Subject: Six-axis robot arm for plasma treatment

Dear colleagues,

We build cells that treat plastic bumpers, lamp housings and dashboards with an atmospheric plasma jet before painting and gluing. We now want our own floor-mounted six-axis arm with one jet, 1,500 a year. The moulders who buy the cells run three shifts. They look at uptime first and price second, so aim at the middle of the market.

The arm carries 30 kg in all, with its centre of mass up to 250 mm ahead of the tool flange and 100 mm off its axis. It reaches 2,033 mm from its turning axis to the wrist's centre, with no dead sector round the base. The three main axes need at least 110°/s, the wrist axes 200°/s. It repeats to ±0.2 mm and weighs at most 750 kg without its controller. The halls call for IP64. ISO 10218-1 applies: the arm holds its pose when power fails, and a runaway of a main axis may cost cheap parts but no structure.

Our floor plates take six M20 anchors on a 592 mm circle, in three pairs 120° apart, each pair spanning 18°. Two 20 mm pins stand midway in two of the pairs, at 292 mm radius. The tool face is ISO 9409-1-100-6-M8. The controller runs 400 V servo motors. The plasma generator strikes with up to 13 kV through an M12 coaxial plug and sends air at 3 bar through a 6 mm tube. The jet should use 25 to 50 litres a minute.

On site, two fitters with hand tools must have the wrist off within two hours and the jet's burnt parts changed in ten minutes. They must then find each axis's zero without surveying equipment.

The maker is a machine shop with a jobbing foundry next door. It cannot grind gear teeth, and we will not pay for permanent casting moulds.

Kind regards

# The design

**The load case that rules the arm**

The hardest pose is the arm stretched out level, with 30 kg hanging 250 mm ahead of the flange. Three shifts mean that the drives must hold this on their continuous rating. Peak torque is only for acceleration.

**1. Set the shoulder 350 mm ahead of the turning axis.** The link arm is 850 mm long. The wrist lies 820 mm along the forearm and 145 mm across it. Reach is 350 + 850 + √(820² + 145²) = 2,033 mm. I estimate 129 kg for the link arm, 79 for the forearm and 43 for the wrist with its jet. The shoulder axis, A2, then holds (129 × 0.40 + 79 × 0.85 + 43 × 1.65 + 30 × 2.10) × 9.81 = about 2,480 N m. Its drive gives 2,650. With the shoulder straight above the turning axis, both links would grow by a fifth and the torque to about 2,970 N m, even at unchanged mass. That layout fails.

**2. Keep the wrist motors behind the elbow.** Three 5.7 kg motors at the wrist would spare all the long shafts. They would also move 17 kg forward by about 1.2 m and add some 200 N m at A2. Even without the shafts' few kilograms, that leaves A2 almost no margin. So they stand on the forearm's rear wall. Three nested tubes of 35, 25 and 16 mm carry their motion forward. The A6 motor drives the innermost tube directly, and two 15 mm toothed belts bring the other two motors onto the same line.

**3. Size each joint for its own worst pose.**

| Axis | Needed, N m | Drive, continuous / peak | Reducer rating |
|---|---|---|---|
| A1 | acceleration only | 2,500 / 6,500 | 3,200 |
| A2 | 2,480 | 2,650 / 6,500 | 3,200 |
| A3 | (30 × 1.25 + 43 × 0.8) × 9.81 = 705 | 1,250 / 3,100 | 1,600 |
| A4, A5 | 30 × 9.81 × 0.43 + about 25 of own weight = 150 | 190 / 480 | 250, 200 |
| A6 | 30 × 9.81 × 0.1 = 29 | 126 / 250 | 130 |

A1 and A2 use the same type of 5 kW motor and the same type of reducer, which saves spare parts. The peaks reach 2.4 times a reducer's rating, on A5. The supplier must confirm that.

**4. Buy every tooth that has to be ground.** Own planetary stages would need ground gears, which the shop cannot make. Bought cycloidal reducers of 59:1 to 143:1 do the slow, heavy work, and their main bearings also carry the joints, helped on A5 by a ball bearing in the fork's other side. The three pairs of mitre gears are bought ground. Of the gears, only the side trains in the wrist are made here: 36 teeth of module 2, hobbed from tempered steel. They run ahead of the reducers, so they see only 8 N m / 0.036 m = 222 N. Their play is divided too: two meshes with 0.2 mm each on a 36 mm radius, over 79:1, move the jet's mouth, 438 mm out, by 0.06 mm.

**5. Part the wrist from the arm at splines.** The tubes stay in the forearm and plug on to the wrist. A plain pilot centres each one before its teeth meet. The wrist comes off with the eight case screws of the A4 reducer, and no belt or motor is touched. Bolted couplings would need windows in the forearm and a hand inside it.

**6. Let the A1 stop slide.** A fixed stop of this width would block the column at about ±167° and leave a dead sector. Here a steel slider moves 19.5° each way between two polyurethane springs. The column's 32 mm pin pushes it, and the springs engage at about ±186°, just beyond the ±185° range. In a full-speed overrun I estimate 126 kN on the pin. At a lever of 9.5 mm its bending stress is 126,000 × 9.5 / 3,217 = 372 MPa, half the 750 MPa at which tempered 42CrMo4 yields. The spring is crushed and replaced. A2 and A3 have buffers just past each end of their range.

**7. Iron below, aluminium above.** One kilogram at the wrist costs 16 N m at A2, whose margin is 170 N m. So forearm, fork and swing body are aluminium A356. Base, column and link arm are ductile iron, where stiffness and shock count for more than mass.

**8. Give the cables a loop and a hose round the joints.** The main reducers are not hollow, so nothing can pass through A1 or A2. A slack loop inside the base's drum takes up A1. A 39 mm hose then runs round the joints, in and out through the link arm's open mouths and over to the forearm, so it can be replaced without opening a joint. Six motor cables and six resolver cables end in separate boxes at the rear of the base.

**9. Build the jet round its insulation.** The generator's 13 kV must strike in one place only. That is the 3.2 mm between the copper electrode and the steel tip's funnel, which should break down at about 11 kV. Behind the tip, PTFE, an alumina tube or at least 9 mm of air separate live metal from the earthed parts, with 9 mm of PTFE beneath the contact. A 1.1 mm orifice meters the air: 0.95 mm² × 0.85 × 4 × 197 m/s = 38 litres a minute at 3 bar. Six slanted holes make it swirl.

**10. Put a zero gauge on every joint.** A sprung feeler on one link sinks into a notch in the other. Both the gauge's seat and the notch are machined, so casting tolerance does not shift the reach. A dial gauge is the only instrument needed.

**Making**

- Large bodies: sand castings, since permanent moulds are ruled out. They have draft and walls of 14 mm (column), 11 mm (link arm) and 9 mm (forearm). Main seats carry 4 mm of machining stock.
- Shafts, sleeves, tool flange and jet: turned, with outer splines and spur gears hobbed and inner splines broached.
- Drum covers, box lids and hose bracket: laser-cut sheet, rolled or bent where needed, powder coated.
- Bought complete: motors with brakes and resolvers, reducers, mitre gears, bearings, seals, belts and motor pulleys. The pulleys clamp by a screw, because a closed motor must not take a press force through its bearings.

**Assembly and service**

1. Bolt the A1 reducer to the column and lower both onto the base. Drive the carrier screws from below in a turn-over fixture, then fit the motor.
2. Fit the A2 reducer, motor and stop block.
3. Build the wrist on the bench, from the swing body outward.
4. Slide the two outer drive tubes into the forearm, plug on the wrist, push in the inner tube, hang the belts, then add the motor plate, the three wrist motors and the A3 reducer with its motor.
5. Bolt on the link arm, then the forearm, fit the jet, lay the cables and close the base.
6. Fill the oil and set the zeros.

A belt is changed through the A6 motor's bore. A6 and each axis whose belt came off are then zeroed again.

**Check against the brief**

- 30 kg at the given offset: A3 to A6 hold it by the table above, but A2 isn't proved. Its 6 % in hand rests on estimated masses and leaves out the cables and the heat of acceleration. Work these out; if the margin goes, A2 needs a stronger motor. The tilting moments on the reducers' bearings are for the supplier to confirm.
- Reach 2,033 mm: met. No dead sector: met, ±185°; the cable loop is to be tested at both ends.
- Speed: met, at least 126°/s on the main axes and 245°/s on the wrist, against 110 and 200.
- Repeatability ±0.2 mm: to be tested.
- Mass: met, 669 kg and about 6 kg of cables, against 750.
- Floor plate, tool face, 400 V supply, plasma plug and air tube: met (six 22 mm holes on 592 mm, two of 20 mm at 292 mm radius, six M8 on 100 mm, 400 V motors, 20 kV M12 socket, 6 mm fitting).
- Air use: met by calculation, 38 litres a minute in a range of 25 to 50. Striking below 13 kV: to be tested.
- IP64, and holding and stopping to ISO 10218-1: to be tested. First the motor maker must state the brakes' torque (A2 needs 2,480 / 143 = 17 N m), and the A3 stop's aluminium lug needs a sum for a full-speed overrun.
- Wrist off in two hours, burnt parts in ten minutes: to be tested.
- Zeros without surveying equipment: met with a dial gauge; how closely they repeat is to be tested.
- Uptime in three shifts: not shown; the lives of reducers, bearings and belts are still to be calculated.
- Mid-market price: not costed. This and the 1,500 a year need quotes and machining times.

Two more weak spots stay open. The unground side gears run at 12 m/s, near the limit for such flanks; unless a wear calculation clears them, they must be bought ground. The wrist's three motions are coupled, so the controller must compensate. The buyer has yet to confirm that it can.

design.py (build123d, millimetres) builds the pieces and their assembly, and ends with product, the parts list, where each made piece names the folder of its shop programs. Its other words: bodies: what moves as one, the first standing still; joins: how the copies of a body hold; joints: a tree, each at 0 in the pose drawn; stops: copies that meet at the end of a range; couples: gears, screws, belts and cables; followers: pushed along until they touch; springs: their two ends; order: each copy with the way it comes from, and how far; show: about six seconds of the product at work; stands: false if it is held, hung or bolted down; mounted: what a wall, door or bench holds; pushed: stays until it is moved on; yearly: how many are made in a year; spec: the ratings, loads, sizes and flows of such a product; drives: what moves each axis; tools: tool points with their payload; harnesses: wires and cables with their ends, holds and runs, cut to length. Part 1 of 5:

FILE: design.py
"""Six-axis plasma treatment robot: a 30 kg arm of 2,033 mm reach with an in-line wrist and one plasma jet."""
import math
from bisect import bisect
from collections import namedtuple
from functools import cache
from itertools import accumulate

from build123d import *

# The plasma generator and the controller stand in cabinets of their own; the product ends at the sockets on base and nozzle.

# ---------------------------------------------------------------- kinds of sizes
# An outline is a list of rings (x, y, radius), anticlockwise, with a band drawn round them; a negative radius is a hollow.
# A turned profile is a list of (diameter, z). A row of a loft is (x, y0, y1, z0, z1, fullness, widest line).
Flat = namedtuple("Flat", "name rings level stock clear spigot", defaults=(0, 0))
Seat = namedtuple("Seat", "name points d top depth cored lead", defaults=(0, 0))
Slots = namedtuple("Slots", "name outlines top depth")
Holes = namedtuple("Holes", "name points d top depth thread ream sink pitch pointed", defaults=(0, False, 0, 0, False))
Backs = namedtuple("Backs", "name points d top depth hole")
Worked = namedtuple("Worked", "name plane features")
Turned = namedtuple("Turned", "outside inside", defaults=((),))
Spline = namedtuple("Spline", "d teeth minor length")
Shaft = namedtuple("Shaft", "d bore rear front keys circlips spline male sockets", defaults=(0, ()))  # its ends are -1, the rear, and 1
Flats = namedtuple("Flats", "count across start")
Motor = namedtuple("Motor", "name side length cap flange pilot circle screw shaft shaft_length key sockets grams")
Reducer = namedtuple("Reducer", "name ratio length body rim rim_front rim_back circle screw angles sunk carrier out_circle out_screw out_angles through crank bore key motor grams")


def polar(radius, angle):
    return radius * math.cos(math.radians(angle)), radius * math.sin(math.radians(angle))


def spaced(count, first=0):
    return tuple(first + 360 * k / count for k in range(count))


def bolt_circle(d, angles):
    return [polar(d / 2, a) for a in angles]


def oblong(x0, x1, y0, y1, r):
    return [(x0 + r, y0 + r, r), (x1 - r, y0 + r, r), (x1 - r, y1 - r, r), (x0 + r, y1 - r, r)]


def disc(d, x=0, y=0):
    return [(x, y, d / 2)]


def radial(radius, angle, z=0):
    """A plane that faces away from the z axis, with its y upward."""
    return Plane((*polar(radius, angle), z), (*polar(1, angle + 90), 0), (*polar(1, angle), 0))


def ahead(x, y=0, z=0):
    """A plane that faces +x; its own x and y are y and z."""
    return Plane((x, y, z), (0, 1, 0), (1, 0, 0))


def astern(x, y=0, z=0):
    """A plane that faces -x; its own x and y are y and -z."""
    return Plane((x, y, z), (0, 1, 0), (-1, 0, 0))


def under(z, x=0, y=0):
    """A plane that faces -z; its own x and y are x and -y."""
    return Plane((x, y, z), (1, 0, 0), (0, 0, -1))


def flipped(points):
    """Points or rings as they lie on the plane that faces the other way."""
    return [(p[0], -p[1], *p[2:]) for p in reversed(points)]


def shifted(points, by):
    return [(p[0] + by[0], p[1] + by[1], *p[2:]) for p in points]


# ---------------------------------------------------------------- axes and pose
SHOULDER_HEIGHT, SHOULDER_OFFSET = 815, 350
LINK_LENGTH, ELBOW_OFFSET, ARM_LENGTH, FLANGE_DISTANCE = 850, 145, 820, 170
SWIVEL, LEAN, RISE = 75, 25, 25  # column from the base's front, link arm back from upright, forearm above level

# ---------------------------------------------------------------- standards
PITCH = {3: 0.5, 4: 0.7, 5: 0.8, 6: 1, 8: 1.25, 10: 1.5, 12: 1.75, 14: 2, 16: 2, 20: 2.5}
CAP_HEAD = {3: (5.5, 2.5), 4: (7, 3), 5: (8.5, 4), 6: (10, 5), 8: (13, 6), 10: (16, 8), 12: (18, 10), 14: (21, 12), 16: (24, 14)}  # ISO 4762
BUTTON_HEAD = {3: (5.7, 1.65, 2), 5: (9.5, 2.75, 3), 6: (10.5, 3.3, 4)}  # ISO 7380
LOCK_WASHER = {5: (5.3, 10, 0.6), 6: (6.4, 11, 0.7), 8: (8.4, 15, 0.8)}  # DIN 6798 A, pressed flat and without its teeth
KEY, KEY_LENGTH, KEY_DEPTH = 4, 10, 2.5  # DIN 6885 A 4 x 4 x 10, and its depth in the shaft
KEY_RISE, KEY_ROOM = {4: 1.8, 6: 2.8, 8: 3.3, 10: 3.3}, 0.3  # DIN 6885-1: depth of a hub's keyway for each width, and the room over the key
BEARING_6001, BEARING_6808, BEARING_6905, BEARING_6907 = (12, 28, 8), (40, 52, 7), (25, 42, 9), (35, 55, 10)
BEARING_HK1212, BEARING_HK1214, BEARING_AXK1226 = (12, 18, 12), (12, 16, 14), (12, 26, 5.75)  # the last with its AS and LS washers
# Involute splines in the sizes of DIN 5480, 35 x 0.6 x 57, 20 x 0.6 x 32 and 12 x 0.6 x 18, greased. They have a gear hob's 25 degrees and full depth
SPLINE_MODULE, SPLINE_ANGLE, SPLINE_PLAY = 0.6, 25, 0.03
ROLL_SPLINE, BEND_SPLINE, TWIST_SPLINE = Spline(35, 57, 33.4, 30), Spline(20, 32, 18.5, 22), Spline(12, 18, 10.4, 16)
SPLINE_LEAD, SPLINE_NECK, SPLINE_PILOT = 1.5, 10, 20  # chamfer of the teeth, run-out of the hob, and the socket's plain mouth, which centres the shaft
# Groove diameter, groove width and mean breadth of the ring for DIN 471 on shafts, and for DIN 472 in the 28 and 42 bores
CIRCLIP = {12: (11.5, 1.1, 1.5), 25: (23.9, 1.3, 2.4), 35: (33, 1.6, 3.1), 28: (29.4, 1.3, 2.3), 42: (44.5, 1.85, 3.3)}
SHIM, SEAL_WIDTH = 1, 7  # DIN 988 rings, picked at assembly to set the mitres' backlash; DIN 3760 shaft seals
END_WASHER = (5.3, 15, 1)  # ISO 7093
OIL_PLUG, SIGHT_PLUG = (10, 1, 8), (20, 1.5, 10)  # DIN 906: diameter, pitch, length
# Interference of pins and bushes, keyed steel hubs, aluminium hubs, bearings and rubber. That of bought rings and hubs is drawn on them
PRESS, SNUG, SHRINK, BEARING_FIT, RUBBER_FIT = 0.03, 0.012, 0.045, 0.011, 0.4
SLIP = 0.03  # F7 holes for bought pins and ground shafting
PUSH = 0.015  # H7 seats and g6 pins in the bearing rings that stand still under their load
STOCK = 4  # left on castings where they are machined
GASKET_THICK, REBATE_DEPTH, REBATE_WIDTH = 1.5, 1.2, 4  # lids and covers close metal to metal on 20 % of squeeze
CENTRE = [(0, 0)]


def rebate(opening, face):
    return Flat("gasket rebate", [(x, y, r + REBATE_WIDTH) for x, y, r in opening], face - REBATE_DEPTH, REBATE_DEPTH)


def light_seat(bearing):
    """A K7 seat in aluminium, which leaves a thin bearing half of its C3 clearance."""
    return bearing[1] - 0.01


SPOT_STOCK = 2  # left on cast faces under screw heads and round the mastering notches


def carrier_holes(points, screw, top, grip):
    """Clearance holes, spot-faced at their far end."""
    return [Holes("carrier holes", points, screw + 1.5, top, grip + SPOT_STOCK + 1), Backs("spot faces", points, CAP_HEAD[screw][0] + 2, top - grip, SPOT_STOCK + 2, screw + 1.5)]


def oil_port(plane, depth):
    return Worked("oil port", plane, [Holes("oil plug thread", CENTRE, OIL_PLUG[0], 2, depth, OIL_PLUG[2] + 4, pitch=OIL_PLUG[1])])


# Mastering: each joint has a gauge cartridge on one link and a notch in the other. A dial gauge on the cartridge
# presses the sprung feeler on the other link, and the axis is at its mastering angle where the feeler sinks deepest.
MASTERING = {"A1": 0, "A2": -90, "A3": 90, "A4": 0, "A5": 0, "A6": 0}
# The cartridge seats in a cone that is sunk from the joint's machined face, and the notch lies in a milled land, so no cast face sets the reach.
GAUGE_LUG, GAUGE_REACH, GAUGE_CONE = 12, 17, 2.5  # the reach is from the mouth of the cartridge's cone to the other link
FEELER_GAP, FEELER_TRAVEL, FEELER_STROKE = 3.5, 5.2, 8  # to the other link, to the bottom of its notch, and to the feeler's own shoulder
GAUGE_HOLE = Holes("gauge cartridge thread", CENTRE, 8, 0, GAUGE_LUG + 7.5, GAUGE_LUG + 5, sink=8 + 2 * GAUGE_CONE)
NOTCH = Holes("mastering notch", CENTRE, 1.5, 0, 3, sink=4)


# ---------------------------------------------------------------- servo motors and cycloidal reducers
MAIN_MOTOR = Motor("AC servo motor 400 V 5 kW, 22 N m at stall, 12 A, 24 V brake, resolver, shaft seal", 180, 250, 62, 18, 180, 215, 12, 32, 58, 10, (231, 198),
                   (8000, 9500, 5500, 3200, 170, 80, 110, 9))
ELBOW_MOTOR = Motor("AC servo motor 400 V 3 kW, 12 N m at stall, 7 A, 24 V brake, resolver, shaft seal", 144, 205, 22, 13, 130, 165, 10, 24, 50, 8, (185, 140),
                    (4200, 5000, 2900, 1700, 120, 65, 110, 7))
WRIST_MOTOR = Motor("AC servo motor 400 V 1.1 kW, 3.2 N m at stall, 2.5 A, 24 V brake, resolver, shaft seal", 100, 172, 10, 10, 95, 115, 8, 19, 40, 6, (70, 120),
                    (1600, 1800, 1200, 650, 80, 55, 110, 6))
SOCKET_D, SOCKET_RISE, SOCKET_REACH = 26, 32, 24  # M23 sockets on the motors
POST_PAIRS = tuple(a + b for a in spaced(4, 45) for b in (-15, 15))
MAIN_GEAR = Reducer("cycloidal reducer 310, 143 to 1, 3200 N m, oil filled", 143, 115, 260, 310, 25, 50, 285, 10, spaced(16, 11.25), 0, 224, 170, 16, spaced(12, 15), False, 64, 32, 10, MAIN_MOTOR,
                    (13000, 20000, 1900, 3600, 900, 45))
ELBOW_GEAR = Reducer("cycloidal reducer 290, 125 to 1, 1600 N m, oil filled", 125, 88, 220, 290, 20, 40, 266, 8, spaced(16, 11.25), 0, 186, 146, 12, spaced(12, 15), False, 52, 24, 8, ELBOW_MOTOR,
                     (10400, 10300, 950, 1750, 500, 35))
ROLL_GEAR = Reducer("hollow cycloidal reducer 170, 75 to 1, 250 N m, grease filled, sealed at both ends, with zero notch", 75, 72, 132, 170, 6, 68, 153, 6, (62, 76, 104, 118, 242, 256, 284, 298), 44, 112, 90, 6, POST_PAIRS, True, 48, 35, ROLL_SPLINE, None,
                    (4900, 3200, 480, 510, 120, 12))
BEND_GEAR = Reducer("cycloidal reducer 126, 79 to 1, 200 N m", 79, 48, 104, 126, 40, 48, 115, 5, spaced(8, 22.5), 0, 86, 64, 6, POST_PAIRS, True, 26, 12, KEY, None,
                    (710, 1280, 160, 220, 60, 8))
TWIST_GEAR = Reducer("cycloidal reducer 130, 59 to 1, 130 N m, grease filled, with sensor flat", 59, 55, 100, 130, 5, 51, 114, 6, spaced(6), 28, 84, 48, 6, POST_PAIRS, False, 26, 12, TWIST_SPLINE, None,
                     (2200, 1550, 190, 250, 60, 8))
PILOT_DEPTH = 4  # of the recesses that centre the main carriers
ECCENTRICITY = 0.6
# The A4 reducer stands in the dry arm: it has a second main seal at its back, and a shaft seal at each end of its crank
CRANK_SEAL, CRANK_SEALS, BACK_SEAL_SHIFT = (ROLL_GEAR.crank, 62), [Plane.XY.offset(-ROLL_GEAR.length), under(-SEAL_WIDTH)], -58
MOTOR_SEAL, SEAL_GAP = (100, 3), 2.4  # O-ring under the pilots of the A1 to A3 motors, and the height that 3 mm cords are squeezed to
MOTOR_PILOT = 3

# ---------------------------------------------------------------- base: x to its front, z up
FOOT_THICK, FOOT_LOBE_R, FOOT_WAIST_R, FOOT_LOBE_ANGLE = 30, 320, 280, 17
ANCHOR_CIRCLE, ANCHOR_ANGLE, ANCHOR_SEAT, SOLE, SOLE_R = 592, 9, (36, 3), 7, 21
ANCHORS = {a: bolt_circle(ANCHOR_CIRCLE, (a - ANCHOR_ANGLE, a + ANCHOR_ANGLE)) for a in spaced(3)}
PEDESTAL_TOP, PEDESTAL_DECK = 425, 26
PEDESTAL_D, PEDESTAL_BORE = (280, 244), (240, 208)  # at the foot and at the top
RING_R, RING_BORE_R, RING_Z = 277, 250, (346, 465)
DRUM_R, DRUM_THICK, DRUM_Z, DRUM_HALF = 266, 1.5, (31, 345), 89.5
DRUM_SCREWS = [(s * (DRUM_HALF - 4), z) for s in (-1, 1) for z in (DRUM_Z[0] + 40, DRUM_Z[1] - 40)]
POSTS = [(0, 7), (44, 9), (90, 8), (180, 34), (270, 8), (316, 9)]  # middle and half angle
POST_TOP = 341
RING_PADS, RING_PAD_R, RING_PAD_SCREWS = (72, -72), 287, [(0, 392), (0, 425)]
BOX_PAD_X, BOX_Z, BOX_Y = -285, 200, 122
BOX_WIDTH, BOX_HEIGHT, BOX_DEPTH, BOX_WALL, BOX_FLOOR, LID_THICK = 236, 160, 112, 6, 8, 4
BOX_LEDGE = (18, 15)  # width and depth of the rim that takes gasket and lid screws
WINDOW_HALF, WINDOW_Z = 25.5, (BOX_Z - BOX_HEIGHT / 2 - 3, BOX_Z + BOX_HEIGHT / 2 + 3)  # in the rear cover
BOX_HOLE, BOX_HOLE_D = (-72, 0), 60
BOX_BUNDLES, ENTRY_SCREWS, ENTRY_FLANGE = (30, 17), [(0, -38), (0, 38)], 4  # glands of the motor cables and of the resolver cables
EARTH_BAR, EARTH_BAR_AT, EARTH_BAR_SCREWS = (84, 10, 10), (45, -48, BOX_FLOOR + 8), [(-36, 0), (36, 0)]
BOX_EARTH, BASE_EARTH = (40, 0), radial(RING_R, 165, 385)
BOX_SCREWS = [(x, y) for x in (-84, -28) for y in (-50, 50)]
LID_SCREWS = [(x, y) for x in (-108, -36, 36, 108) for y in (-70, 70)] + [(-108, 0), (108, 0)]
BOX_PLACES = [astern(BOX_PAD_X, 0, BOX_Z).location * Rot(0, 0, a) * Pos(BOX_Y, 0) for a in (0, 180)]
# The trailing stop of A1 slides in a groove behind the ring, between two buffers. The drive's peak puts 23 kN, 19 MPa, on a buffer
STOP_TRACK, STOP_DEPTH, STOP_HEIGHT, STOP_HALF, STOP_TRAVEL, STOP_PLAY = (258, 300), 38, 50, 15, 19.5, 0.3
STOP_BOSS_R, STOP_BOSS_HALF, STOP_BOSS_Z = 312, 46, (400, 412)
# An overrun at full speed and reach crushes the buffer and puts 126 kN on the pin: 370 MPa of bending, half of its tempered steel's yield
STOP_R, STOP_PIN, STOP_PIN_OUT, SWIVEL_BUFFER = 265, (32, 60), 14, (40, 50)
STOP_PIN_BOSS = [(STOP_R, y, 27) for y in (0, 46)]  # it runs into the column's keel
STOP_PIN_PROFILE = Turned([(STOP_PIN[0] - 1, 0), (STOP_PIN[0] + SHRINK, 0.5), (STOP_PIN[0] + SHRINK, STOP_PIN[1] - 3), (STOP_PIN[0] - 2, STOP_PIN[1])])
STOP_END = STOP_HALF + STOP_TRAVEL  # the buffers' middles
# A piece of track: inner and outer radius, half angle, and how far its flat ends lie beyond that angle
STOP_GROOVE = (*STOP_TRACK, STOP_END, SWIVEL_BUFFER[1] / 2)
STOP_SLIDER = (STOP_TRACK[0] + STOP_PLAY, STOP_TRACK[1] - STOP_PLAY, STOP_HALF, -SWIVEL_BUFFER[1] / 2)
STOP_RIM = Plane((0, 0, RING_Z[1]), (-1, 0, 0), (0, 0, 1))
LOOP_R, LOOP_FIXED, LOOP_MOVING = 205, 85, 55  # the slack loop of A1 and its two clips
TRUNK_D, HOSE_D, WRIST_LOOM_D = 52, 39, 22
GLAND_HOLE, GLAND_FLANGE, GLAND_SCREWS = HOSE_D + 6, 4, [(-29, 0), (29, 0)]
GLAND_THREADS = Holes("gland threads", GLAND_SCREWS, 5, 0, 12, 10)
CLIP_BAND, CLIP_THICK, CLIP_TAB = 20, 2.5, 12
CLIP_REACH = TRUNK_D / 2 + CLIP_TAB
RING_BOSS = radial(RING_R + 3, 0, 440)
PLATE_Z = (482, 504)  # the column's plate
SWIVEL_GAUGE = (294, 129.5)  # radius and angle
BASE_GAUGE = under(PLATE_Z[0] - GAUGE_REACH, *polar(*SWIVEL_GAUGE))

BASE_SOLES = [Worked("sole", under(0), [
    Flat("sole", [(*p, SOLE_R + 4) for p in holes], 0, STOCK), Holes("anchor holes", holes, 22, 0, FOOT_THICK + 1),
    Backs("anchor seats", holes, ANCHOR_SEAT[0], ANCHOR_SEAT[1] - FOOT_THICK, ANCHOR_SEAT[1] + SPOT_STOCK, 22),
    *([Holes("locating hole", [polar(ANCHOR_CIRCLE / 2 - 4, a)], 20, 0, FOOT_THICK + 1, ream=True)] if a else [])]) for a, holes in ANCHORS.items()]
BASE_TOP = Worked("top", Plane.XY.offset(PEDESTAL_TOP), [
    Flat("pedestal", disc(PEDESTAL_D[1] + 8), PILOT_DEPTH, STOCK, 90),
    Seat("carrier pilot", CENTRE, MAIN_GEAR.carrier, PILOT_DEPTH, PILOT_DEPTH, 90, 1),
    *carrier_holes(bolt_circle(MAIN_GEAR.out_circle, MAIN_GEAR.out_angles), MAIN_GEAR.out_screw, 0, PEDESTAL_DECK)])
BASE_REAR = Worked("box pad", astern(BOX_PAD_X, 0, BOX_Z), [
    Flat("box pad", oblong(-126, 126, -96, 96, 26), 0, STOCK),
    Holes("box threads", [(s * (BOX_Y + x), y) for s in (1, -1) for x, y in BOX_SCREWS], 6, 0, 18, 14)])
BASE_DRILLED = [
    *(Worked("drum", radial(DRUM_R, half + a, z), [Holes("drum thread", CENTRE, 6, 0, 21, 18)]) for half in (0, 180) for a, z in DRUM_SCREWS),
    *(Worked("pad", radial(RING_PAD_R, a), [Holes("pad threads", RING_PAD_SCREWS, 10, 0, 24, 19)]) for a in RING_PADS),
    Worked("floor", under(SOLE), [Holes("clip thread", [polar(LOOP_R - CLIP_REACH, -LOOP_FIXED)], 6, 0, FOOT_THICK, FOOT_THICK - 4)]),
    Worked("earth", BASE_EARTH, [Holes("earth thread", CENTRE, 8, 0, 22, 18)]),
    Worked("ring boss", RING_BOSS, [Holes("dress thread", CENTRE, 8, 0, 15, 11)]),
    Worked("gauge", BASE_GAUGE, [GAUGE_HOLE])]

# ---------------------------------------------------------------- rotating column: in the product's frame
PLATE_RINGS = [(0, 0, 300), (*polar(240, 195), 105)]
COLUMN_SEAT_Z = PEDESTAL_TOP + MAIN_GEAR.rim_back
COLUMN_WALL, COLUMN_FLOOR = 14, 512
COLUMN_ROWS = [(-254, -74, 15, 440, 555, 3, 490), (-220, -120, 65, 420, 610, 3, 490), (-140, -152, 118, 400, 700, 3.5, 490),
               (-20, -160, 140, 400, 812, 4.5, 490), (85, -138, 155, 400, 890, 5, 520), (185, -52, 145, 410, 935, 4.5, 600),
               (280, -22, 120, 500, 955, 4, 720), (370, -8, 100, 598, 950, 4, 790), (440, 0, 88, 705, 900, 3.5, 810)]
SHOULDER_OUT = 65  # the A2 carrier's face from the arm's middle plane
SHOULDER_SEAT = SHOULDER_OUT - MAIN_GEAR.rim_back
SHOULDER = Plane((SHOULDER_OFFSET, 0, SHOULDER_HEIGHT), (1, 0, 0), (0, -1, 0))
BARREL = [(284, -156), (306, -148), (322, -130), (327, -98), (330, 0), (328, SHOULDER_SEAT + STOCK)]
HUB_ROOM = [(338, SHOULDER_SEAT + STOCK), (346, 36), (440, 60), (464, 170)]  # clears the link arm's hub and lugs
BARREL_BORE, PILOT_LAND = 266, 16
MOTOR_WELL, WELL_COLLAR = oblong(-150, 100, -100, 108, 22), 9
WELL_RIM = Plane((-20, 0, 804), (0, 1, 0), (-math.sin(math.radians(40)), 0, math.cos(math.radians(40))))
LOOP_SLOT = (92, 135)
LIFT_PADS, LIFT_PAD_Y, LIFT_PAD_Z = (-88, 46), -170, (596, 662)
COLUMN_HOSE = (118, 645)
COLUMN_HOSE_Y = (-136, 160)
COLUMN_HOSE_SEATS = [Plane(Plane.XZ.offset(-y).location * Pos(COLUMN_HOSE) * Rot(180 * (y > 0), 0, 0)) for y in COLUMN_HOSE_Y]
# The A2 drive's peak puts 35 kN on the stop block, 18 MPa on a buffer. An overrun at full speed crushes the buffer with 122 kN:
# 74 kN on a screw, under its proof load, and 250 MPa of shear in the hardened dowel
BUFFER_R, BUFFER_ANGLE, BUFFER_Z = 188, 293, 69
SHOULDER_BUFFER, ELBOW_BUFFER = (50, 25, 10), (40, 25, 8)  # diameter, height, stud
STOP_BLOCK, STOP_BLOCK_SUNK, STOP_DOWEL = (60, 70, 94), 16, (25, 50)
STOP_BLOCK_SCREWS = [(x, y) for x in (-17, 17) for y in (-22, 22)]
STOP_PAD = [(140, -85), (160, -85), (224, -16), (224, SHOULDER_SEAT + STOCK), (140, SHOULDER_SEAT + STOCK)]  # a bracket on the barrel: radius and z
BRACKET_ANGLE, BRACKET_R, BRACKET_HEIGHT, BRACKET_FOOT, BRACKET_THICK = 202, (268, 344), 118, 40, 4
BRACKET_HOLES = [(306, 36), (306, 89)]
BRACKET_SCREWS = [(288, -27), (322, -27)]
RIM_CLIP = (0, -235)
SHOULDER_GAUGE, LUG_Z = (197, 115), SHOULDER_OUT + 2  # radius and angle; the level that the link arm's lugs come down to
GAUGE_POST = (15, 36)  # how far the lug's post reaches inward and sideways from the gauge
COLUMN_GAUGE = Plane(SHOULDER.location * Rot(0, 0, SHOULDER_GAUGE[1]) * under(LUG_Z - GAUGE_REACH, SHOULDER_GAUGE[0]).location)


def turned(points, angle):
    return [(*tuple(Vector(p[:2]).rotate(Axis.Z, angle))[:2], *p[2:]) for p in points]


NOTCH_LAND = turned([(SWIVEL_GAUGE[0], y, 5.5) for y in (-6, 6)], SWIVEL_GAUGE[1])
STOP_PIN_BOSS_Z = (PLATE_Z[1] - 3, PLATE_Z[1] + 39)
STOP_PIN_SEAT = Seat("stop pin seat", [(STOP_R, 0)], STOP_PIN[0], COLUMN_SEAT_Z - PLATE_Z[0], STOP_PIN[1] - STOP_PIN_OUT, 25, 1)
STOP_PIN_HOLE = Worked("underside", under(PLATE_Z[0]), [Holes("stop pin hole", STOP_PIN_SEAT.points, STOP_PIN_SEAT.cored, 0, STOP_PIN_SEAT.depth + 0.5, pointed=True)])
COLUMN_UNDERSIDE = Worked("underside", under(COLUMN_SEAT_Z), [
    Flat("A1 seat", disc(330), 0, STOCK, MAIN_GEAR.body - 16),
    Flat("notch land", flipped(disc(30, *polar(*SWIVEL_GAUGE))), COLUMN_SEAT_Z - PLATE_Z[0], SPOT_STOCK), STOP_PIN_SEAT,
    Seat("A1 pilot", CENTRE, MAIN_GEAR.body, 0, PILOT_LAND + 4, MAIN_GEAR.body - 2 * STOCK, 1),
    Holes("A1 case threads", bolt_circle(MAIN_GEAR.circle, MAIN_GEAR.angles), 10, 0, 25, 23)])
COLUMN_SHOULDER = Worked("shoulder", SHOULDER.offset(SHOULDER_SEAT), [
    Flat("A2 seat", disc(332), 0, STOCK, MAIN_GEAR.body - 16),
    Flat("stop pad", turned(oblong(150, 232, -48, 48, 12), BUFFER_ANGLE), 0, STOCK),
    Seat("A2 pilot", CENTRE, MAIN_GEAR.body, 0, PILOT_LAND + 4, MAIN_GEAR.body - 2 * STOCK, 1),
    Holes("A2 case threads", bolt_circle(MAIN_GEAR.circle, MAIN_GEAR.angles), 10, 0, 28, 23),
    Holes("stop block threads", turned(shifted(STOP_BLOCK_SCREWS, (BUFFER_R, 0)), BUFFER_ANGLE), 12, 0, 30, 26),
    Holes("stop dowel hole", [polar(BUFFER_R, BUFFER_ANGLE)], STOP_DOWEL[0], 0, STOP_DOWEL[1] / 2 + 2, ream=True)])
COLUMN_DRILLED = [
    Worked("lifting pads", Plane.XZ.offset(-LIFT_PAD_Y), [Holes("lifting threads", [(x, z) for x in LIFT_PADS for z in LIFT_PAD_Z], 16, 0, 26, 20)]),
    Worked("plate", under(PLATE_Z[0]), [
        Holes("clip and bracket threads", flipped([polar(LOOP_R + CLIP_REACH, LOOP_MOVING), RIM_CLIP, *turned(BRACKET_SCREWS, BRACKET_ANGLE)]), 6, 0, 27, 24)]),
    *(Worked("gland seat", seat, [GLAND_THREADS]) for seat in COLUMN_HOSE_SEATS),
    Worked("A1 notch", under(PLATE_Z[0], *polar(*SWIVEL_GAUGE)), [NOTCH]),
    Worked("gauge", COLUMN_GAUGE, [GAUGE_HOLE])]

# ---------------------------------------------------------------- link arm: x from A2 to A3, z away from the middle plane
ELBOW_OUT = 108  # the A3 carrier's face from the middle plane
LINK_WALL, LINK_PARTING, LINK_HUB_R = 11, 150, (162, 140)
LINK_ROWS = [(x, -half, half, 112, 290, (11, 5), LINK_PARTING) for x, half in (
    (0, LINK_HUB_R[0]), (20, 161), (60, 154), (140, 134), (240, 120), (400, 110), (560, 100), (660, 99), (730, 110), (795, 132), (832, 139), (LINK_LENGTH, LINK_HUB_R[1]))]
LINK_CROWNS = [((-175, 226), (0, 256), (215, 296)), ((715, 296), (850, 256), (1000, 176))]  # arcs that slant the two mouths
LINK_MOUTHS = [(0, 250, 268, SHOULDER_OUT + 26), (LINK_LENGTH, 226, 244, ELBOW_OUT + 20)]  # place, diameter at floor and rim, floor
LINK_BOSSES = [(0, 306, 312, SHOULDER_OUT), (LINK_LENGTH, 258, 264, ELBOW_OUT)]
LINK_PADS, LINK_PAD_Z, LINK_CLAMP_Z, CLAMP_PITCH, CLAMP_DROP = (226, 656), 294, 268, 36, 40
SHOULDER_LUG = [(120, 97, 37), (200, 68, 8)]  # as seen from the stop block: its flank lies flat on the buffer, 2.5 degrees past the end of the range
SHOULDER_LUGS = [turned(flipped(SHOULDER_LUG), BUFFER_ANGLE - 137.5), turned(SHOULDER_LUG, BUFFER_ANGLE + 37.5)]
SHOULDER_NOTCH = polar(SHOULDER_GAUGE[0], SHOULDER_GAUGE[1] + MASTERING["A2"])
ELBOW_STOP_R, ELBOW_STOP_ANGLE, ELBOW_LUGS, ELBOW_LUG_Z, ELBOW_BUFFER_Z = 180, 19, (161, 199), 76, 88
ELBOW_NOTCH = shifted([polar(ELBOW_STOP_R, ELBOW_LUGS[0])], (LINK_LENGTH, 0))[0]
JACK_HOLES = [(8, -26), (-18, -14)]
LINK_INSIDE = Worked("gear side", under(0), [
    feature for (x, _, boss, z), gear, (*_, floor) in zip(LINK_BOSSES, (MAIN_GEAR, ELBOW_GEAR), LINK_MOUTHS) for feature in (
        Flat("hub face", disc(boss + 4, x), PILOT_DEPTH - z, STOCK),
        Seat("carrier pilot", [(x, 0)], gear.carrier, PILOT_DEPTH - z, PILOT_DEPTH, 0, 1),
        *carrier_holes(shifted(bolt_circle(gear.out_circle, gear.out_angles), (x, 0)), gear.out_screw, -z, floor - z))]
    + [Flat("notch land", flipped(disc(38, *p)), -z, SPOT_STOCK) for p, z in ((SHOULDER_NOTCH, LUG_Z), (ELBOW_NOTCH, ELBOW_LUG_Z))])
CLAMP_HOLES, DRESS_HOLES = ([(x, s * CLAMP_PITCH / 2) for s in (1, -1)] for x in LINK_PADS)
LINK_DRILLED = [Worked("pads", Plane.XY.offset(LINK_PAD_Z), [
    Holes("clamp holes", CLAMP_HOLES, 6.6, 0, LINK_PAD_Z - LINK_CLAMP_Z + 1), Holes("dress threads", DRESS_HOLES, 6, 0, 18, 14)]),
    Worked("upper mouth", Plane.XY, [Holes("jacking threads", shifted(JACK_HOLES, (LINK_LENGTH, 0)), 12, LINK_MOUTHS[1][3] + SPOT_STOCK, 29, 26)]),
    Worked("A2 notch", under(LUG_Z, *SHOULDER_NOTCH), [NOTCH]),
    Worked("A3 notch", under(ELBOW_LUG_Z, *ELBOW_NOTCH), [NOTCH])]

# ---------------------------------------------------------------- arm: origin on A3, x forward, y up, z toward the link arm
ARM_REAR, ARM_FRONT, ARM_WALL, TAIL_FLANGE, NOSE_FLANGE, BULKHEAD = -224, 430, 9, 20, 24, (-187, -173)
ARM_ROWS = [(-220, -43, 236, -160, 62, (7, 2.6), 0), (-160, -85, 238, -156, 63, (6, 2.8), 0), (-80, -132, 238, -112, 63, (5, 3.4), 0),
            (0, -152, 238, -88, 63, (5, 4), 0), (80, -128, 237, -85, 63, (5, 4), 0), (150, -74, 236, -85, 64, (4.5, 4), 0),
            (230, -8, 235, -85, 69, (4, 3.5), 0), (300, 44, 233, -85, 76, (3, 2.8), 0), (350, 60, 230, -85, 85, 2, 0), (560, 60, 230, -85, 85, 2, 0)]
ELBOW_SEAT = ELBOW_OUT - ELBOW_GEAR.rim_back
ELBOW_BOSS_D, ELBOW_FLANGE, ELBOW_BARREL = 296, 28, (226, 244)
REAR_RINGS = [(-5, -95, 40), (40, -150, 24), (150, -84, 90), (220, 46, 20), (-25, 46, 20)]  # y and z
PLATE_THICK, PLATE_SUNK, SPACER_THICK = 30, 6.5, 32
PLATE_SCREWS = [(78, 50), (220, 45), (215, -60), (160, -135), (0, -110), (-28, -66)]
PLATE_DOWEL, PLATE_DOWELS = (6, 20), [(224, -10), (-28, -100)]  # they put the A6 motor on the shafts' line
SIGHT_HOLES = [(78, 22), (145, -66)]  # over a free span of each belt, for the tension meter
BELT_PITCH, BELT_WIDTH, BELT_TEETH, PULLEY_TEETH = 5, 15, 90, 36  # HTD 5M
BELT_CENTRES = (BELT_TEETH - PULLEY_TEETH) * BELT_PITCH / 2
# Each belt runs between a flange behind the motor's pulley and one ahead of the tube's, so it slips on to the tube's from the rear and on to the motor's from the front
PULLEY_D, PULLEY_FACE, PULLEY_FLANGE, PULLEY_RIM = 56.1, 17, 62, 1.5
GROOVE_DEPTH, GROOVE_ROOT, GROOVE_TIP, GROOVE_FLARE = 2.16, 1.56, 0.48, 7  # HTD 5M: depth, root and tip radius, angle of a flank
# A motor's pulley slides on to the keyed shaft by hand, against a feeler gauge on the motor's pilot, and a screw across the slit draws its hub shut
MOTOR_PULLEY_HUB, MOTOR_PULLEY_Z, HUB_JAW, HUB_SLIT = 44, 4.5, 9, 1
HUB_SCREW, HUB_SCREW_AT = (4, 20), (-14, 12)  # tightened to 3 N m
SET_SCREW = (5, 8)  # in the A6 coupling, tightened to 4 N m
BELT_ANGLE, SLIDE_ANGLE = {"A4": 240, "A5": 180}, {"A4": 270, "A5": 180}
BELT_X = {"A4": -209.5, "A5": -229.5}
MOTOR_SUNK = {"A4": 14, "A5": 0, "A6": -SPACER_THICK}  # the A4 motor is stepped forward, so that both belts run over their motor's shaft
MOTOR_X = {axis: ARM_REAR - PLATE_THICK + sunk for axis, sunk in MOTOR_SUNK.items()}
MOTOR_AT = {"A6": (ELBOW_OFFSET, 0), **{axis: (ELBOW_OFFSET + polar(BELT_CENTRES, a)[0], polar(BELT_CENTRES, a)[1]) for axis, a in BELT_ANGLE.items()}}
WRIST_MOTOR_SCREWS = bolt_circle(WRIST_MOTOR.circle, spaced(4, 45))
# A belt motor screws into a tapped steel slide that lies captive in the plate. It slides in to take its belt, and a screw in the rim draws it out
BELT_SLIDE, SLIDE_HALF, SLIDE_THROAT, SLIDE_THICK = (-3, 2), 49, 32, 8
SLIDE_POCKET, BELT_CHANNEL = {"A4": 8.5, "A5": 13.5}, 16
BELT_MOTOR_SEAL, PULLEY_WAY = (75, 3), 70
RETAINER_THICK, RETAINER_BORE, RETAINER_SCREWS = 3, 50, [(0, -38), (0, 38)]  # clamps the shafts' rear bearing
LOAD_PADS, LOAD_PAD_Y = (-185, 195), 244
MOUNT_DEPTHS = (18, 14)  # of drill and M8 thread in the load pads and side bosses
SIDE_BOSSES, SIDE_BOSS_Z = [(305, 178), (330, 105)], 82
ARM_HOSE, ARM_HOSE_Z = (250, 84), (-90, 78)
ARM_CLIP = (-40, 160, -110)
ARM_HOSE_SEATS = [Plane(Pos(*ARM_HOSE, z) * Rot(180 * (z < 0), 0, 0)) for z in ARM_HOSE_Z[::-1]]
ARM_GAUGE = Plane(Rot(0, 0, ELBOW_LUGS[0] + MASTERING["A3"]) * under(ELBOW_LUG_Z - GAUGE_REACH, ELBOW_STOP_R).location)
ARM_EAR = [(-50, 0, 20), (0, 0, 12)]
ELBOW_STOP_FOOT = oblong(ELBOW_STOP_R - 50, ELBOW_STOP_R + 45, -30, 30, 8)  # it ties the buffers' lug to the A3 flange behind the wall
ELBOW_BUFFERS = [Plane(Rot(0, 0, ELBOW_STOP_ANGLE) * Pos(ELBOW_STOP_R, 0) * radial(17, a, ELBOW_BUFFER_Z).location) for a in (90, 270)]

ARM_ELBOW = Worked("elbow", Plane.XY.offset(ELBOW_SEAT), [
    Flat("A3 seat", disc(ELBOW_BOSS_D + 6), 0, STOCK, ELBOW_GEAR.body - 16),
    Seat("A3 pilot", CENTRE, ELBOW_GEAR.body, 0, PILOT_LAND + 4, ELBOW_GEAR.body - 2 * STOCK, 1),
    Holes("A3 case threads", bolt_circle(ELBOW_GEAR.circle, ELBOW_GEAR.angles), 8, 0, 21, 17)])
ARM_NOSE = Worked("nose", ahead(ARM_FRONT, ELBOW_OFFSET), [
    Flat("A4 seat", disc(180), 0, STOCK, ROLL_GEAR.body - 16),
    Seat("A4 pilot", CENTRE, ROLL_GEAR.body, 0, 6, ROLL_GEAR.body - 2 * STOCK, 0.5),
    Holes("A4 case threads", bolt_circle(ROLL_GEAR.circle, [a + 90 for a in ROLL_GEAR.angles]), 6, 0, 18, 14)])
ARM_TAIL = Worked("tail", astern(ARM_REAR), [
    Flat("motor plate seat", flipped([(y, z, r + 8) for y, z, r in REAR_RINGS]), 0, STOCK),
    Seat("shaft way", [MOTOR_AT["A6"]], RETAINER_BORE, ARM_REAR - BULKHEAD[0], BULKHEAD[1] - BULKHEAD[0] + 1),
    Seat("bearing seat", [MOTOR_AT["A6"]], light_seat(BEARING_6907), ARM_REAR - BULKHEAD[0], BEARING_6907[2], RETAINER_BORE, 0.5),
    Holes("retainer threads", shifted(RETAINER_SCREWS, MOTOR_AT["A6"]), 5, ARM_REAR - BULKHEAD[0], 18, 16),
    Holes("dowel holes", flipped(PLATE_DOWELS), PLATE_DOWEL[0], 0, PLATE_DOWEL[1] / 2 + 1, ream=True),
    Holes("plate threads", flipped(PLATE_SCREWS), 6, 0, 17, 14)])
ARM_DRILLED = [
    Worked("load pads", Plane((0, LOAD_PAD_Y, 0), (1, 0, 0), (0, 1, 0)), [Holes("load threads", [(x, z) for x in LOAD_PADS for z in (-32, 32)], 8, 0, *MOUNT_DEPTHS)]),
    Worked("side bosses", Plane.XY.offset(SIDE_BOSS_Z), [Holes("dress threads", SIDE_BOSSES, 8, 0, *MOUNT_DEPTHS)]),
    Worked("flange", Plane.XY.offset(sum(REAR_RINGS[-1][1:])), [Holes("dress thread", [(ARM_REAR + TAIL_FLANGE / 2, 180)], 8, 0, 15, 12)]),
    Worked("buffers", ELBOW_BUFFERS[0], [Holes("buffer thread", CENTRE, 8, 0, 40, 37)]),
    Worked("clip", under(ARM_CLIP[2], *ARM_CLIP[:2]), [Holes("clip thread", CENTRE, 6, 0, 16, 12)]),
    *(Worked("gland seat", seat, [GLAND_THREADS]) for seat in ARM_HOSE_SEATS),
    Worked("gauge", ARM_GAUGE, [GAUGE_HOLE])]


def on_slide(axis, rings):
    """Rings that are given about a belt motor, with x the way it is drawn out."""
    return shifted(turned(rings, SLIDE_ANGLE[axis]), MOTOR_AT[axis])


def slid(axis, width, point=(0, 0)):
    """The slot that a point of a belt motor slides in."""
    return on_slide(axis, [(point[0] + end, point[1], width / 2) for end in BELT_SLIDE])


def tension_seat(axis):
    """Where the head of a tension screw bears on the motor plate's rim."""
    y, z = MOTOR_AT[axis]
    reach = max(u + r for u, _, r in turned(shifted(REAR_RINGS, (-y, -z)), -SLIDE_ANGLE[axis]))
    return Plane(Pos(y, -z) * radial(reach, -SLIDE_ANGLE[axis], SLIDE_POCKET[axis] - SLIDE_THICK / 2).location)


def belt_motor_seat(axis):
    face, centre = -MOTOR_SUNK[axis], flipped([MOTOR_AT[axis]])
    return [Flat(f"{axis} pilot guide", flipped(slid(axis, WRIST_MOTOR.pilot + 0.2)), face - PILOT_DEPTH, PILOT_DEPTH),
            Seat(f"{axis} pulley way", centre, PULLEY_WAY, face - PILOT_DEPTH, PLATE_THICK + face - PILOT_DEPTH - SLIDE_POCKET[axis] + 0.5),
            Seat(f"{axis} O-ring seat", centre, BELT_MOTOR_SEAL[0] + 2 * BELT_MOTOR_SEAL[1], face - PILOT_DEPTH, MOTOR_PILOT + SEAL_GAP - PILOT_DEPTH, PULLEY_WAY),
            Slots(f"{axis} screw slots", [flipped(slid(axis, 9, p)) for p in WRIST_MOTOR_SCREWS], face, PLATE_THICK + face - SLIDE_POCKET[axis] + 0.5)]


SLIDE_ROOM = oblong(BELT_SLIDE[0] - SLIDE_HALF - 0.3, BELT_SLIDE[1] + SLIDE_HALF + 0.3, -SLIDE_HALF - 0.3, SLIDE_HALF + 0.3, 10)
MOTOR_PLATE_FRONT = Worked("arm side", under(0), [
    *(Flat(f"{axis} slide pocket", on_slide(axis, SLIDE_ROOM), -depth, depth) for axis, depth in SLIDE_POCKET.items()),
    Flat("A5 belt channel", [(*MOTOR_AT[axis], SLIDE_THROAT + 1) for axis in ("A5", "A6")], -BELT_CHANNEL, BELT_CHANNEL)])
MOTOR_PLATE_BACK = Worked("motor side", Plane.XY.offset(PLATE_THICK), [
    Flat("A4 motor step", flipped(on_slide("A4", oblong(-54, 70, -51, 51, 9.5))), -MOTOR_SUNK["A4"], MOTOR_SUNK["A4"]),
    *belt_motor_seat("A4"), *belt_motor_seat("A5"),
    Seat("A6 pilot", [MOTOR_AT["A6"]], WRIST_MOTOR.pilot, 0, PLATE_THICK + 0.5, 0, 0.5),
    Seat("counterbores", flipped(PLATE_SCREWS), 11, 0, PLATE_SUNK),
    Holes("plate holes", flipped(PLATE_SCREWS), 6.6, -PLATE_SUNK, PLATE_THICK - PLATE_SUNK + 0.5),
    Holes("dowel holes", flipped(PLATE_DOWELS), PLATE_DOWEL[0] + SLIP, 0, PLATE_THICK + 2, ream=True),
    Holes("sight holes", flipped(SIGHT_HOLES), SIGHT_PLUG[0], 0, PLATE_THICK + 6, SIGHT_PLUG[2] + 8, pitch=SIGHT_PLUG[1]),
    Holes("A6 motor threads", shifted(WRIST_MOTOR_SCREWS, MOTOR_AT["A6"]), 8, 0, 21, 17)])
MOTOR_PLATE_RIM = [Worked("rim", tension_seat(axis), [Holes("tension screw hole", CENTRE, 4.5, 0, 8)]) for axis in BELT_X]

# ---------------------------------------------------------------- wrist: origin at its centre, axes as the arm's
FORK_ROOT = ARM_FRONT + ROLL_GEAR.rim_back - ARM_LENGTH
FORK_PILOT, FORK_GAP, FORK_THROAT, FORK_BORE, FORK_SIDE_CORE = 3, (-70, 58), -104, 68, 46
FORK_ROWS = [(FORK_ROOT - FORK_PILOT - STOCK, -63, 63, -74, 78, 3.2, 0), (-290, -62, 62, -72, 84, (5, 3.6), 0), (-220, -62, 62, -72, 85, (6, 4), 0), (-160, -62, 62, -88, 85, (6, 5), 0), (-90, -62, 62, -100, 85, 6, 0)]
# The gears of fork and swing body run in oil baths of ISO VG 150; sleeves, quill and reducer flanges go on with sealant.
# The side gears reach 12 m/s but only 400 MPa on their flanks. They are hobbed last from tempered steel, not hardened and ground
MODULE, SPUR_TEETH, SPUR_FACE, BACKLASH = 2, 36, 12, 0.1  # side trains
SPUR_CENTRES = MODULE * SPUR_TEETH
CROSS_X = -2 * SPUR_CENTRES
NEAR_FLOOR, NEAR_FACE, FAR_SHIFT, COVER_THICK = 70, 92, 22, 6  # the far train lies FAR_SHIFT further out
FAR_FLOOR, FAR_FACE = NEAR_FLOOR + FAR_SHIFT, NEAR_FACE + FAR_SHIFT
NEAR_RINGS = [(-274, 36, 22), (-274, -36, 22), (0, 0, 66)]
FAR_RINGS = [(CROSS_X, 0, 60), (0, 0, 80)]
NEAR_OPENING, FAR_OPENING = [(-236, 0, 40), (0, 0, 42)], [(CROSS_X, 0, 45), (0, 0, BEND_GEAR.rim / 2 + 1)]
NEAR_SCREWS = [(58, 0), (-286, 0)] + [(x, s * y) for x, y in ((-239, 51), (-166, 53), (-93, 55), (-24, 57), (35, 46)) for s in (1, -1)]
FAR_SCREWS = [(74, 0), (-198, 0)] + [(x, s * y) for x, y in ((-148, 54), (-84, 63), (-20, 72), (46, 58)) for s in (1, -1)]
CAP_D, CAP_WIDTH, CAP_HOLE = 35, 5, 30  # a sealing cap lies flush in a bored H8 seat, on a shoulder
BEND_OUT = 42  # the A5 carrier's face from the wrist's centre
SWING_R, SWING_SIDE, SWING_FRONT, SPIGOT = 62, 55, 88, (40, 3)
TRUNNION_SEAT = BEARING_6808[2] + SEAL_WIDTH
# The A5 buffer's flanks meet the swing body at 121 degrees; the drive's peak puts 7 MPa on them
BEND_BUFFER, BEND_BUFFER_LENGTH, BEND_BUFFER_WEB = [(36.5, 0), (36, 6.5), (17, 18)], 64, 8  # half width and height
BEND_BUFFER_SEAT, BEND_BUFFER_SCREWS, BEND_OVERRUN = ahead(FORK_THROAT), [(0, -12), (0, 12)], 126
SWING_CORES = [(ahead(0), [(34, 0), (34, 72), (58, 76), (58, SWING_FRONT + STOCK)]), (Plane.XY, [(36, -18), (36, SWING_R)])]
TWIST_OUT = SWING_FRONT + TWIST_GEAR.rim_back
# Bearing cartridges, measured outward from the apex of their mitre pair
SLEEVE_NOSE, SLEEVE_END, SPUR_Z, MITRE_KEY_Z = 26, 74, 75, 19
SLEEVE_D, WIDE_SLEEVE_D, SLEEVE_RIM, SLEEVE_ANGLES = 40, 66, 11, spaced(3, 0)

SMALL_MITRE, LARGE_MITRE = (16, 7, 12, 25, 24), (30, 9, 34, 47, 42)  # teeth, face width, front, back, hub
ROLL_GAUGE_R, BEND_GAUGE_R, TWIST_GAUGE_X, FLANGE_NECK = 77, 76, 146, 116
FORK_GAUGES = [ahead(FORK_ROOT - ROLL_GEAR.rim_front + GAUGE_REACH, ROLL_GAUGE_R), Plane((BEND_GAUGE_R, 0, SWING_SIDE + GAUGE_REACH))]
TWIST_GAUGE = under(-FLANGE_NECK / 2 - GAUGE_REACH, TWIST_GAUGE_X)
GAUGE_BAR, GAUGE_BAR_SCREWS = (-46, 9, 20), [(-38, 0), (-22, 0)]  # its two ends and its width; it lies on the A6 reducer's flat
GAUGE_FLAT = radial(FLANGE_NECK / 2 + GAUGE_REACH - GAUGE_LUG, 270, TWIST_GAUGE_X - TWIST_OUT)
FORK_PORTS = [Plane((-215, s * 61, 0), (1, 0, 0), (0, s, 0)) for s in (1, -1)]  # to fill and to drain
SWING_PORTS = [radial(SWING_R - 1, a) for a in (90, 270)]
OIL_WAYS, SLEEVE_OIL_WAYS = [(-215, -22), (-215, 22)], bolt_circle(50, spaced(6, 30))  # from the mitres' room to the two side trains


def sleeve_screws(d, x=0):
    return [(x + u, v) for u, v in bolt_circle(d + SLEEVE_RIM, SLEEVE_ANGLES)]


FORK_NEAR = Worked("A6 train side", Plane.XY, [
    Flat("cover face", [(x, y, r + 6) for x, y, r in NEAR_RINGS], NEAR_FACE, STOCK),
    Flat("gear pocket", NEAR_OPENING, NEAR_FLOOR, NEAR_FACE - NEAR_FLOOR), rebate(NEAR_OPENING, NEAR_FACE),
    Flat("end of the gauge lug", oblong(SWING_FRONT - 3, SWING_FRONT + 18, -20, 20, 10), FORK_GAP[1], GAUGE_REACH),
    Seat("cross sleeve seat", [(CROSS_X, 0)], SLEEVE_D, NEAR_FLOOR, 48, 0, 0.5),
    Seat("trunnion seat", CENTRE, SLEEVE_D, NEAR_FLOOR, NEAR_FLOOR - FORK_GAP[1] + 1, 0, 0.5),
    Holes("idler pin hole", [(-SPUR_CENTRES, 0)], 10, NEAR_FLOOR, 14, ream=True),
    Holes("sleeve threads", sleeve_screws(SLEEVE_D) + sleeve_screws(SLEEVE_D, CROSS_X), 4, NEAR_FLOOR, 16, 14),
    Holes("cover threads", NEAR_SCREWS, 5, NEAR_FACE, 16, 13)])
FORK_FAR = Worked("A5 train side", under(0), [
    Flat("cover face", [(x, y, r + 6) for x, y, r in FAR_RINGS], FAR_FACE, STOCK),
    Flat("gear pocket", [(CROSS_X, 0, 45), (0, 0, 42)], FAR_FLOOR, FAR_FACE - FAR_FLOOR),
    Seat("reducer recess", CENTRE, BEND_GEAR.rim + 2, FAR_FACE, FAR_FACE - BEND_OUT - BEND_GEAR.rim_front), rebate(FAR_OPENING, FAR_FACE),
    Seat("A5 pilot", CENTRE, BEND_GEAR.body, BEND_OUT + BEND_GEAR.rim_front, 16, 0, 0.5),
    Seat("wide sleeve seat", [(CROSS_X, 0)], WIDE_SLEEVE_D, FAR_FLOOR, 74, 0, 0.5),
    Holes("idler pin hole", [(-SPUR_CENTRES, 0)], 10, FAR_FLOOR, 27, ream=True),
    Holes("sleeve threads", sleeve_screws(WIDE_SLEEVE_D, CROSS_X), 4, FAR_FLOOR, 16, 14),
    Holes("A5 case threads", bolt_circle(BEND_GEAR.circle, BEND_GEAR.angles), 5, BEND_OUT + BEND_GEAR.rim_front, 19, 17),
    Holes("cover threads", FAR_SCREWS, 5, FAR_FACE, 16, 13)])
FORK_END = Worked("root", astern(FORK_ROOT), [
    Flat("root face", disc(180), FORK_PILOT, STOCK, FORK_BORE - 8),
    Seat("carrier pilot", CENTRE, ROLL_GEAR.carrier, FORK_PILOT, FORK_PILOT, FORK_BORE, 0.5),
    Seat("quill seat", CENTRE, 74, 0, 20, FORK_BORE, 0.5),
    Holes("carrier threads", bolt_circle(ROLL_GEAR.out_circle, ROLL_GEAR.out_angles), 6, 0, 20, 16)])
FORK_DRILLED = [
    *(Worked("gauge", plane, [GAUGE_HOLE]) for plane in FORK_GAUGES), *(oil_port(plane, 32) for plane in FORK_PORTS),
    Worked("gear pocket", Plane.XY, [Holes("oil ways", OIL_WAYS, 12, NEAR_FLOOR, 54)]),
    Worked("throat", BEND_BUFFER_SEAT, [Holes("buffer threads", BEND_BUFFER_SCREWS, 5, 0, 11.5, 10)])]
SWING_NEAR = Worked("trunnion side", Plane.XY.offset(SWING_SIDE), [
    Flat("side", oblong(-45, 110, -48, 48, 26), 0, 11),
    Seat("gear room", CENTRE, 44, 0, SWING_SIDE + 21),
    Seat("bearing seat", CENTRE, light_seat(BEARING_6808), 0, TRUNNION_SEAT, 44, 0.5),
    Seat("inner ring relief", CENTRE, 48, -TRUNNION_SEAT, 1, 44)])
SWING_FAR = Worked("carrier side", under(-BEND_OUT), [
    Flat("spigot end", disc(BEND_GEAR.body + 6), SPIGOT[1], 21),
    Flat("carrier seat", disc(BEND_GEAR.body + 6), 0, SPIGOT[1], spigot=SPIGOT[0]),
    Holes("carrier threads", bolt_circle(BEND_GEAR.out_circle, BEND_GEAR.out_angles), 6, 0, 18, 15)])
SWING_NOSE = Worked("nose", ahead(SWING_FRONT), [
    Flat("A6 seat", disc(140), 0, STOCK),
    Seat("A6 pilot", CENTRE, TWIST_GEAR.body, 0, 6, 0, 0.5),
    Seat("sleeve recess", CENTRE, 66, -6, SWING_FRONT - NEAR_FLOOR - 6),
    Seat("sleeve seat", CENTRE, SLEEVE_D, NEAR_FLOOR - SWING_FRONT, 62, 0, 0.5),
    Holes("sleeve threads", sleeve_screws(SLEEVE_D), 4, NEAR_FLOOR - SWING_FRONT, 14, 11),
    Holes("A6 case threads", bolt_circle(TWIST_GEAR.circle, TWIST_GEAR.angles), 6, 0, 17, 14)])
SWING_DRILLED = [Worked("A5 notch", Plane((BEND_GAUGE_R, 0, SWING_SIDE)), [NOTCH]), *(oil_port(plane, 43) for plane in SWING_PORTS)]

# ---------------------------------------------------------------- shafts and turned pieces of the wrist drive
# Three nested tubes stay in the arm and plug on to the wrist by splines, so that it comes off with its eight case screws alone.
# On its way home the A4 and A5 tubes are centred with 64 and 42 mm to go, and their teeth meet at 33 and 22. The A6 tube floats between two splines.
# The drives' peaks put 0.5, 2.5 and 8 MPa on the flanks. Even between free hinges the tubes would first whirl at 4,000 rpm (A6) and 7,600 rpm (A5); they run to 3,230.
# Pulleys and gears are pressed on, and a small key backs the fit: one of full size would cut through the tube's wall. Places are in the arm's frame.
PULLEY_X = {axis: x - PULLEY_FACE / 2 for axis, x in BELT_X.items()}
PULLEY_BEARING_Z, QUILL_BEARING_Z, END_FLOAT, TUBE_FLOAT = 5, 10, 0.1, 0.5
APEX = ARM_LENGTH + CROSS_X


def plugged(spline):
    """How far a splined end goes into its socket."""
    return SPLINE_PILOT + spline.length


ROLL_TUBE = Shaft(35, 27, BULKHEAD[0] - 15, 490, (BULKHEAD[0] - 8,), (BULKHEAD[0] + BEARING_6907[2],), ROLL_SPLINE, 1)
BEND_TUBE = Shaft(25, 13, 412, APEX - SMALL_MITRE[3] - BEARING_AXK1226[2] - END_FLOAT, (APEX - 41,),
                  (ARM_LENGTH + FORK_ROOT + QUILL_BEARING_Z - CIRCLIP[25][1], APEX - LARGE_MITRE[2]), BEND_SPLINE, -1)
BEND_DRIVE = Shaft(25, 18, PULLEY_X["A5"] - 3, BEND_TUBE.rear + plugged(BEND_SPLINE), (PULLEY_X["A5"] + 11,),
                   (PULLEY_X["A5"] - CIRCLIP[25][1], PULLEY_X["A4"] + PULLEY_BEARING_Z + BEARING_6905[2]), BEND_SPLINE, sockets=(1,))
ROD_CIRCLIP = BEND_TUBE.rear - END_FLOAT - SHIM - CIRCLIP[12][1]
TWIST_DRIVE = Shaft(16, 9, BEND_DRIVE.rear - TUBE_FLOAT, ROD_CIRCLIP - TUBE_FLOAT, (), (), TWIST_SPLINE, sockets=(-1, 1))
TWIST_ROD = Shaft(12, 0, TWIST_DRIVE.front - plugged(TWIST_SPLINE), APEX - SMALL_MITRE[2] + 2.5, (APEX - MITRE_KEY_Z,), (ROD_CIRCLIP, APEX - SMALL_MITRE[2]), TWIST_SPLINE, -1)
# The A6 rod runs in two needle bearings. The front one and the thrust bearing lie in the fork's oil, ahead of a shaft seal.
ROD_FRONT_BEARING, ROD_SEAL_DEPTH, ROD_REAR_BEARING = 12.5, 19.5, 145  # their rear faces, from the A5 tube's front
ROD_SEAL, TWIST_SEAL, TWIST_SEAL_Z = (12, 18, 5), (15, 24), 42
LEAD_IN = 0.5
END_GAP = 0.3  # a cartridge shaft ends short of its gears, so that the end screws clamp them on the bearings' inner rings


def spline_crest(s):
    return s.d - 0.2 * SPLINE_MODULE


def spline_end(s, tip, way):
    """The turned blank of a splined end that points along way, from its tip to the start of its pilot."""
    crest, pilot = spline_crest(s), s.length + SPLINE_NECK
    return [(d, tip - way * z) for d, z in ((s.d - 2 * SPLINE_LEAD, 0), (crest, SPLINE_LEAD), (crest, pilot), (s.d, pilot + LEAD_IN))]


def spline_span(s, tip, way):
    return sorted((tip, tip - way * s.length))


def spline_neck(s, tip, way):
    return s.d, s.d - 2 * SPLINE_LEAD, min(tip - way * z for z in (s.length, s.length + SPLINE_NECK)), SPLINE_NECK


def sleeve_profile(d):
    bore, width, waist = BEARING_6001[1] + PUSH, BEARING_6001[2], TWIST_SEAL[1]
    return Turned([(d - 1, SLEEVE_NOSE), (d - 0.04, SLEEVE_NOSE + 0.5), (d - 0.04, NEAR_FLOOR), (d + 2 * SLEEVE_RIM, NEAR_FLOOR), (d + 2 * SLEEVE_RIM, SLEEVE_END)],
                  [(bore + 1, SLEEVE_NOSE), (bore, SLEEVE_NOSE + 0.5), (bore, SLEEVE_NOSE + width), (waist + 1, SLEEVE_NOSE + width), (waist, SLEEVE_NOSE + width + 1),
                   (waist, SLEEVE_END - width), (bore, SLEEVE_END - width), (bore, SLEEVE_END - 0.5), (bore + 1, SLEEVE_END)])


def shaft_profile(*end):
    width, start, collar = BEARING_6001[2], SMALL_MITRE[2] + END_GAP, TWIST_SEAL[0]
    return Turned([(11, start), (12, start + 0.5), (12, SLEEVE_NOSE + width), (collar - 0.8, SLEEVE_NOSE + width), (collar, SLEEVE_NOSE + width + 1),
                   (collar, SLEEVE_END - width), (12, SLEEVE_END - width), *end])


SPUR_END, TWIST_END = SPUR_Z + SPUR_FACE, (TWIST_SPLINE, 116, 1)
CROSS_SHAFT, CROSS_KEYS = shaft_profile((12, SPUR_END - END_GAP - 0.5), (11, SPUR_END - END_GAP)), (MITRE_KEY_Z, SPUR_Z + KEY_LENGTH / 2)
TWIST_SHAFT, TWIST_KEYS = shaft_profile(*spline_end(*TWIST_END)[::-1]), (MITRE_KEY_Z,)
BEND_SHAFT = Turned([(11, 42), (12 + SNUG, 42.5), (12 + SNUG, 68), (16, 68), (16, SLEEVE_END), (12, SLEEVE_END), *CROSS_SHAFT.outside[-2:]])
BEND_KEYS = (54, CROSS_KEYS[1])
SPUR_TIP = MODULE * (SPUR_TEETH + 2)
SPUR_BLANK = Turned([(16.5, -1), (16.5, 0), (SPUR_TIP, 0), (SPUR_TIP, SPUR_FACE)], [(12.6, -1), (12, -0.7), (12, SPUR_FACE)])
IDLER_BLANK = Turned([(36, -2), (36, 0), (SPUR_TIP, 0), (SPUR_TIP, SPUR_FACE)], [(25, -2), (25, 0), (28, 0), (28, SPUR_FACE - 0.5), (29, SPUR_FACE)])
IDLER_COLLAR = SPUR_Z - NEAR_FLOOR
IDLER_PIN = Turned([(9, -11), (10 + PRESS, -10), (10 + PRESS, 0), (15, 0), (15, IDLER_COLLAR), (12 - PUSH, IDLER_COLLAR), (12 - PUSH, 16), (11, 16.5)])
IDLER_CIRCLIP, PIN_CIRCLIP = (28, BEARING_6001[2]), (12, IDLER_COLLAR + BEARING_6001[2])  # size, and where the groove starts
QUILL_LENGTH = CROSS_X - LARGE_MITRE[3] - SHIM - FORK_ROOT
QUILL_BEARINGS, QUILL_SEAT = (QUILL_BEARING_Z, QUILL_LENGTH - BEARING_6905[2]), light_seat(BEARING_6905)
QUILL = Turned([(73.96, 0), (73.96, 19.5), (73, 20), (56, 20), (50, QUILL_LENGTH)],
               [(43, 0), (QUILL_SEAT, 0.5), *((d, QUILL_BEARING_Z + BEARING_6905[2]) for d in (QUILL_SEAT, 36)),
                *((d, QUILL_BEARINGS[1]) for d in (36, QUILL_SEAT)), (QUILL_SEAT, QUILL_LENGTH - 0.5), (43, QUILL_LENGTH)])
PULLEY_SEAT, PULLEY_CIRCLIP = light_seat(BEARING_6905), (42, PULLEY_BEARING_Z - CIRCLIP[42][1])
PULLEY_BLANK = [(PULLEY_D, 0), (PULLEY_D, PULLEY_FACE), (PULLEY_FLANGE, PULLEY_FACE), (PULLEY_FLANGE, PULLEY_FACE + PULLEY_RIM)]
ROLL_PULLEY = Turned([*PULLEY_BLANK, (48, PULLEY_FACE + PULLEY_RIM), (48, 30), (41, 30), (41, 31)],
                     [(43, 0), (PULLEY_SEAT, 0.5), *((d, PULLEY_BEARING_Z + BEARING_6905[2]) for d in (PULLEY_SEAT, 37)), (37, 16), (ROLL_TUBE.d - SHRINK, 16), (ROLL_TUBE.d - SHRINK, 31)])
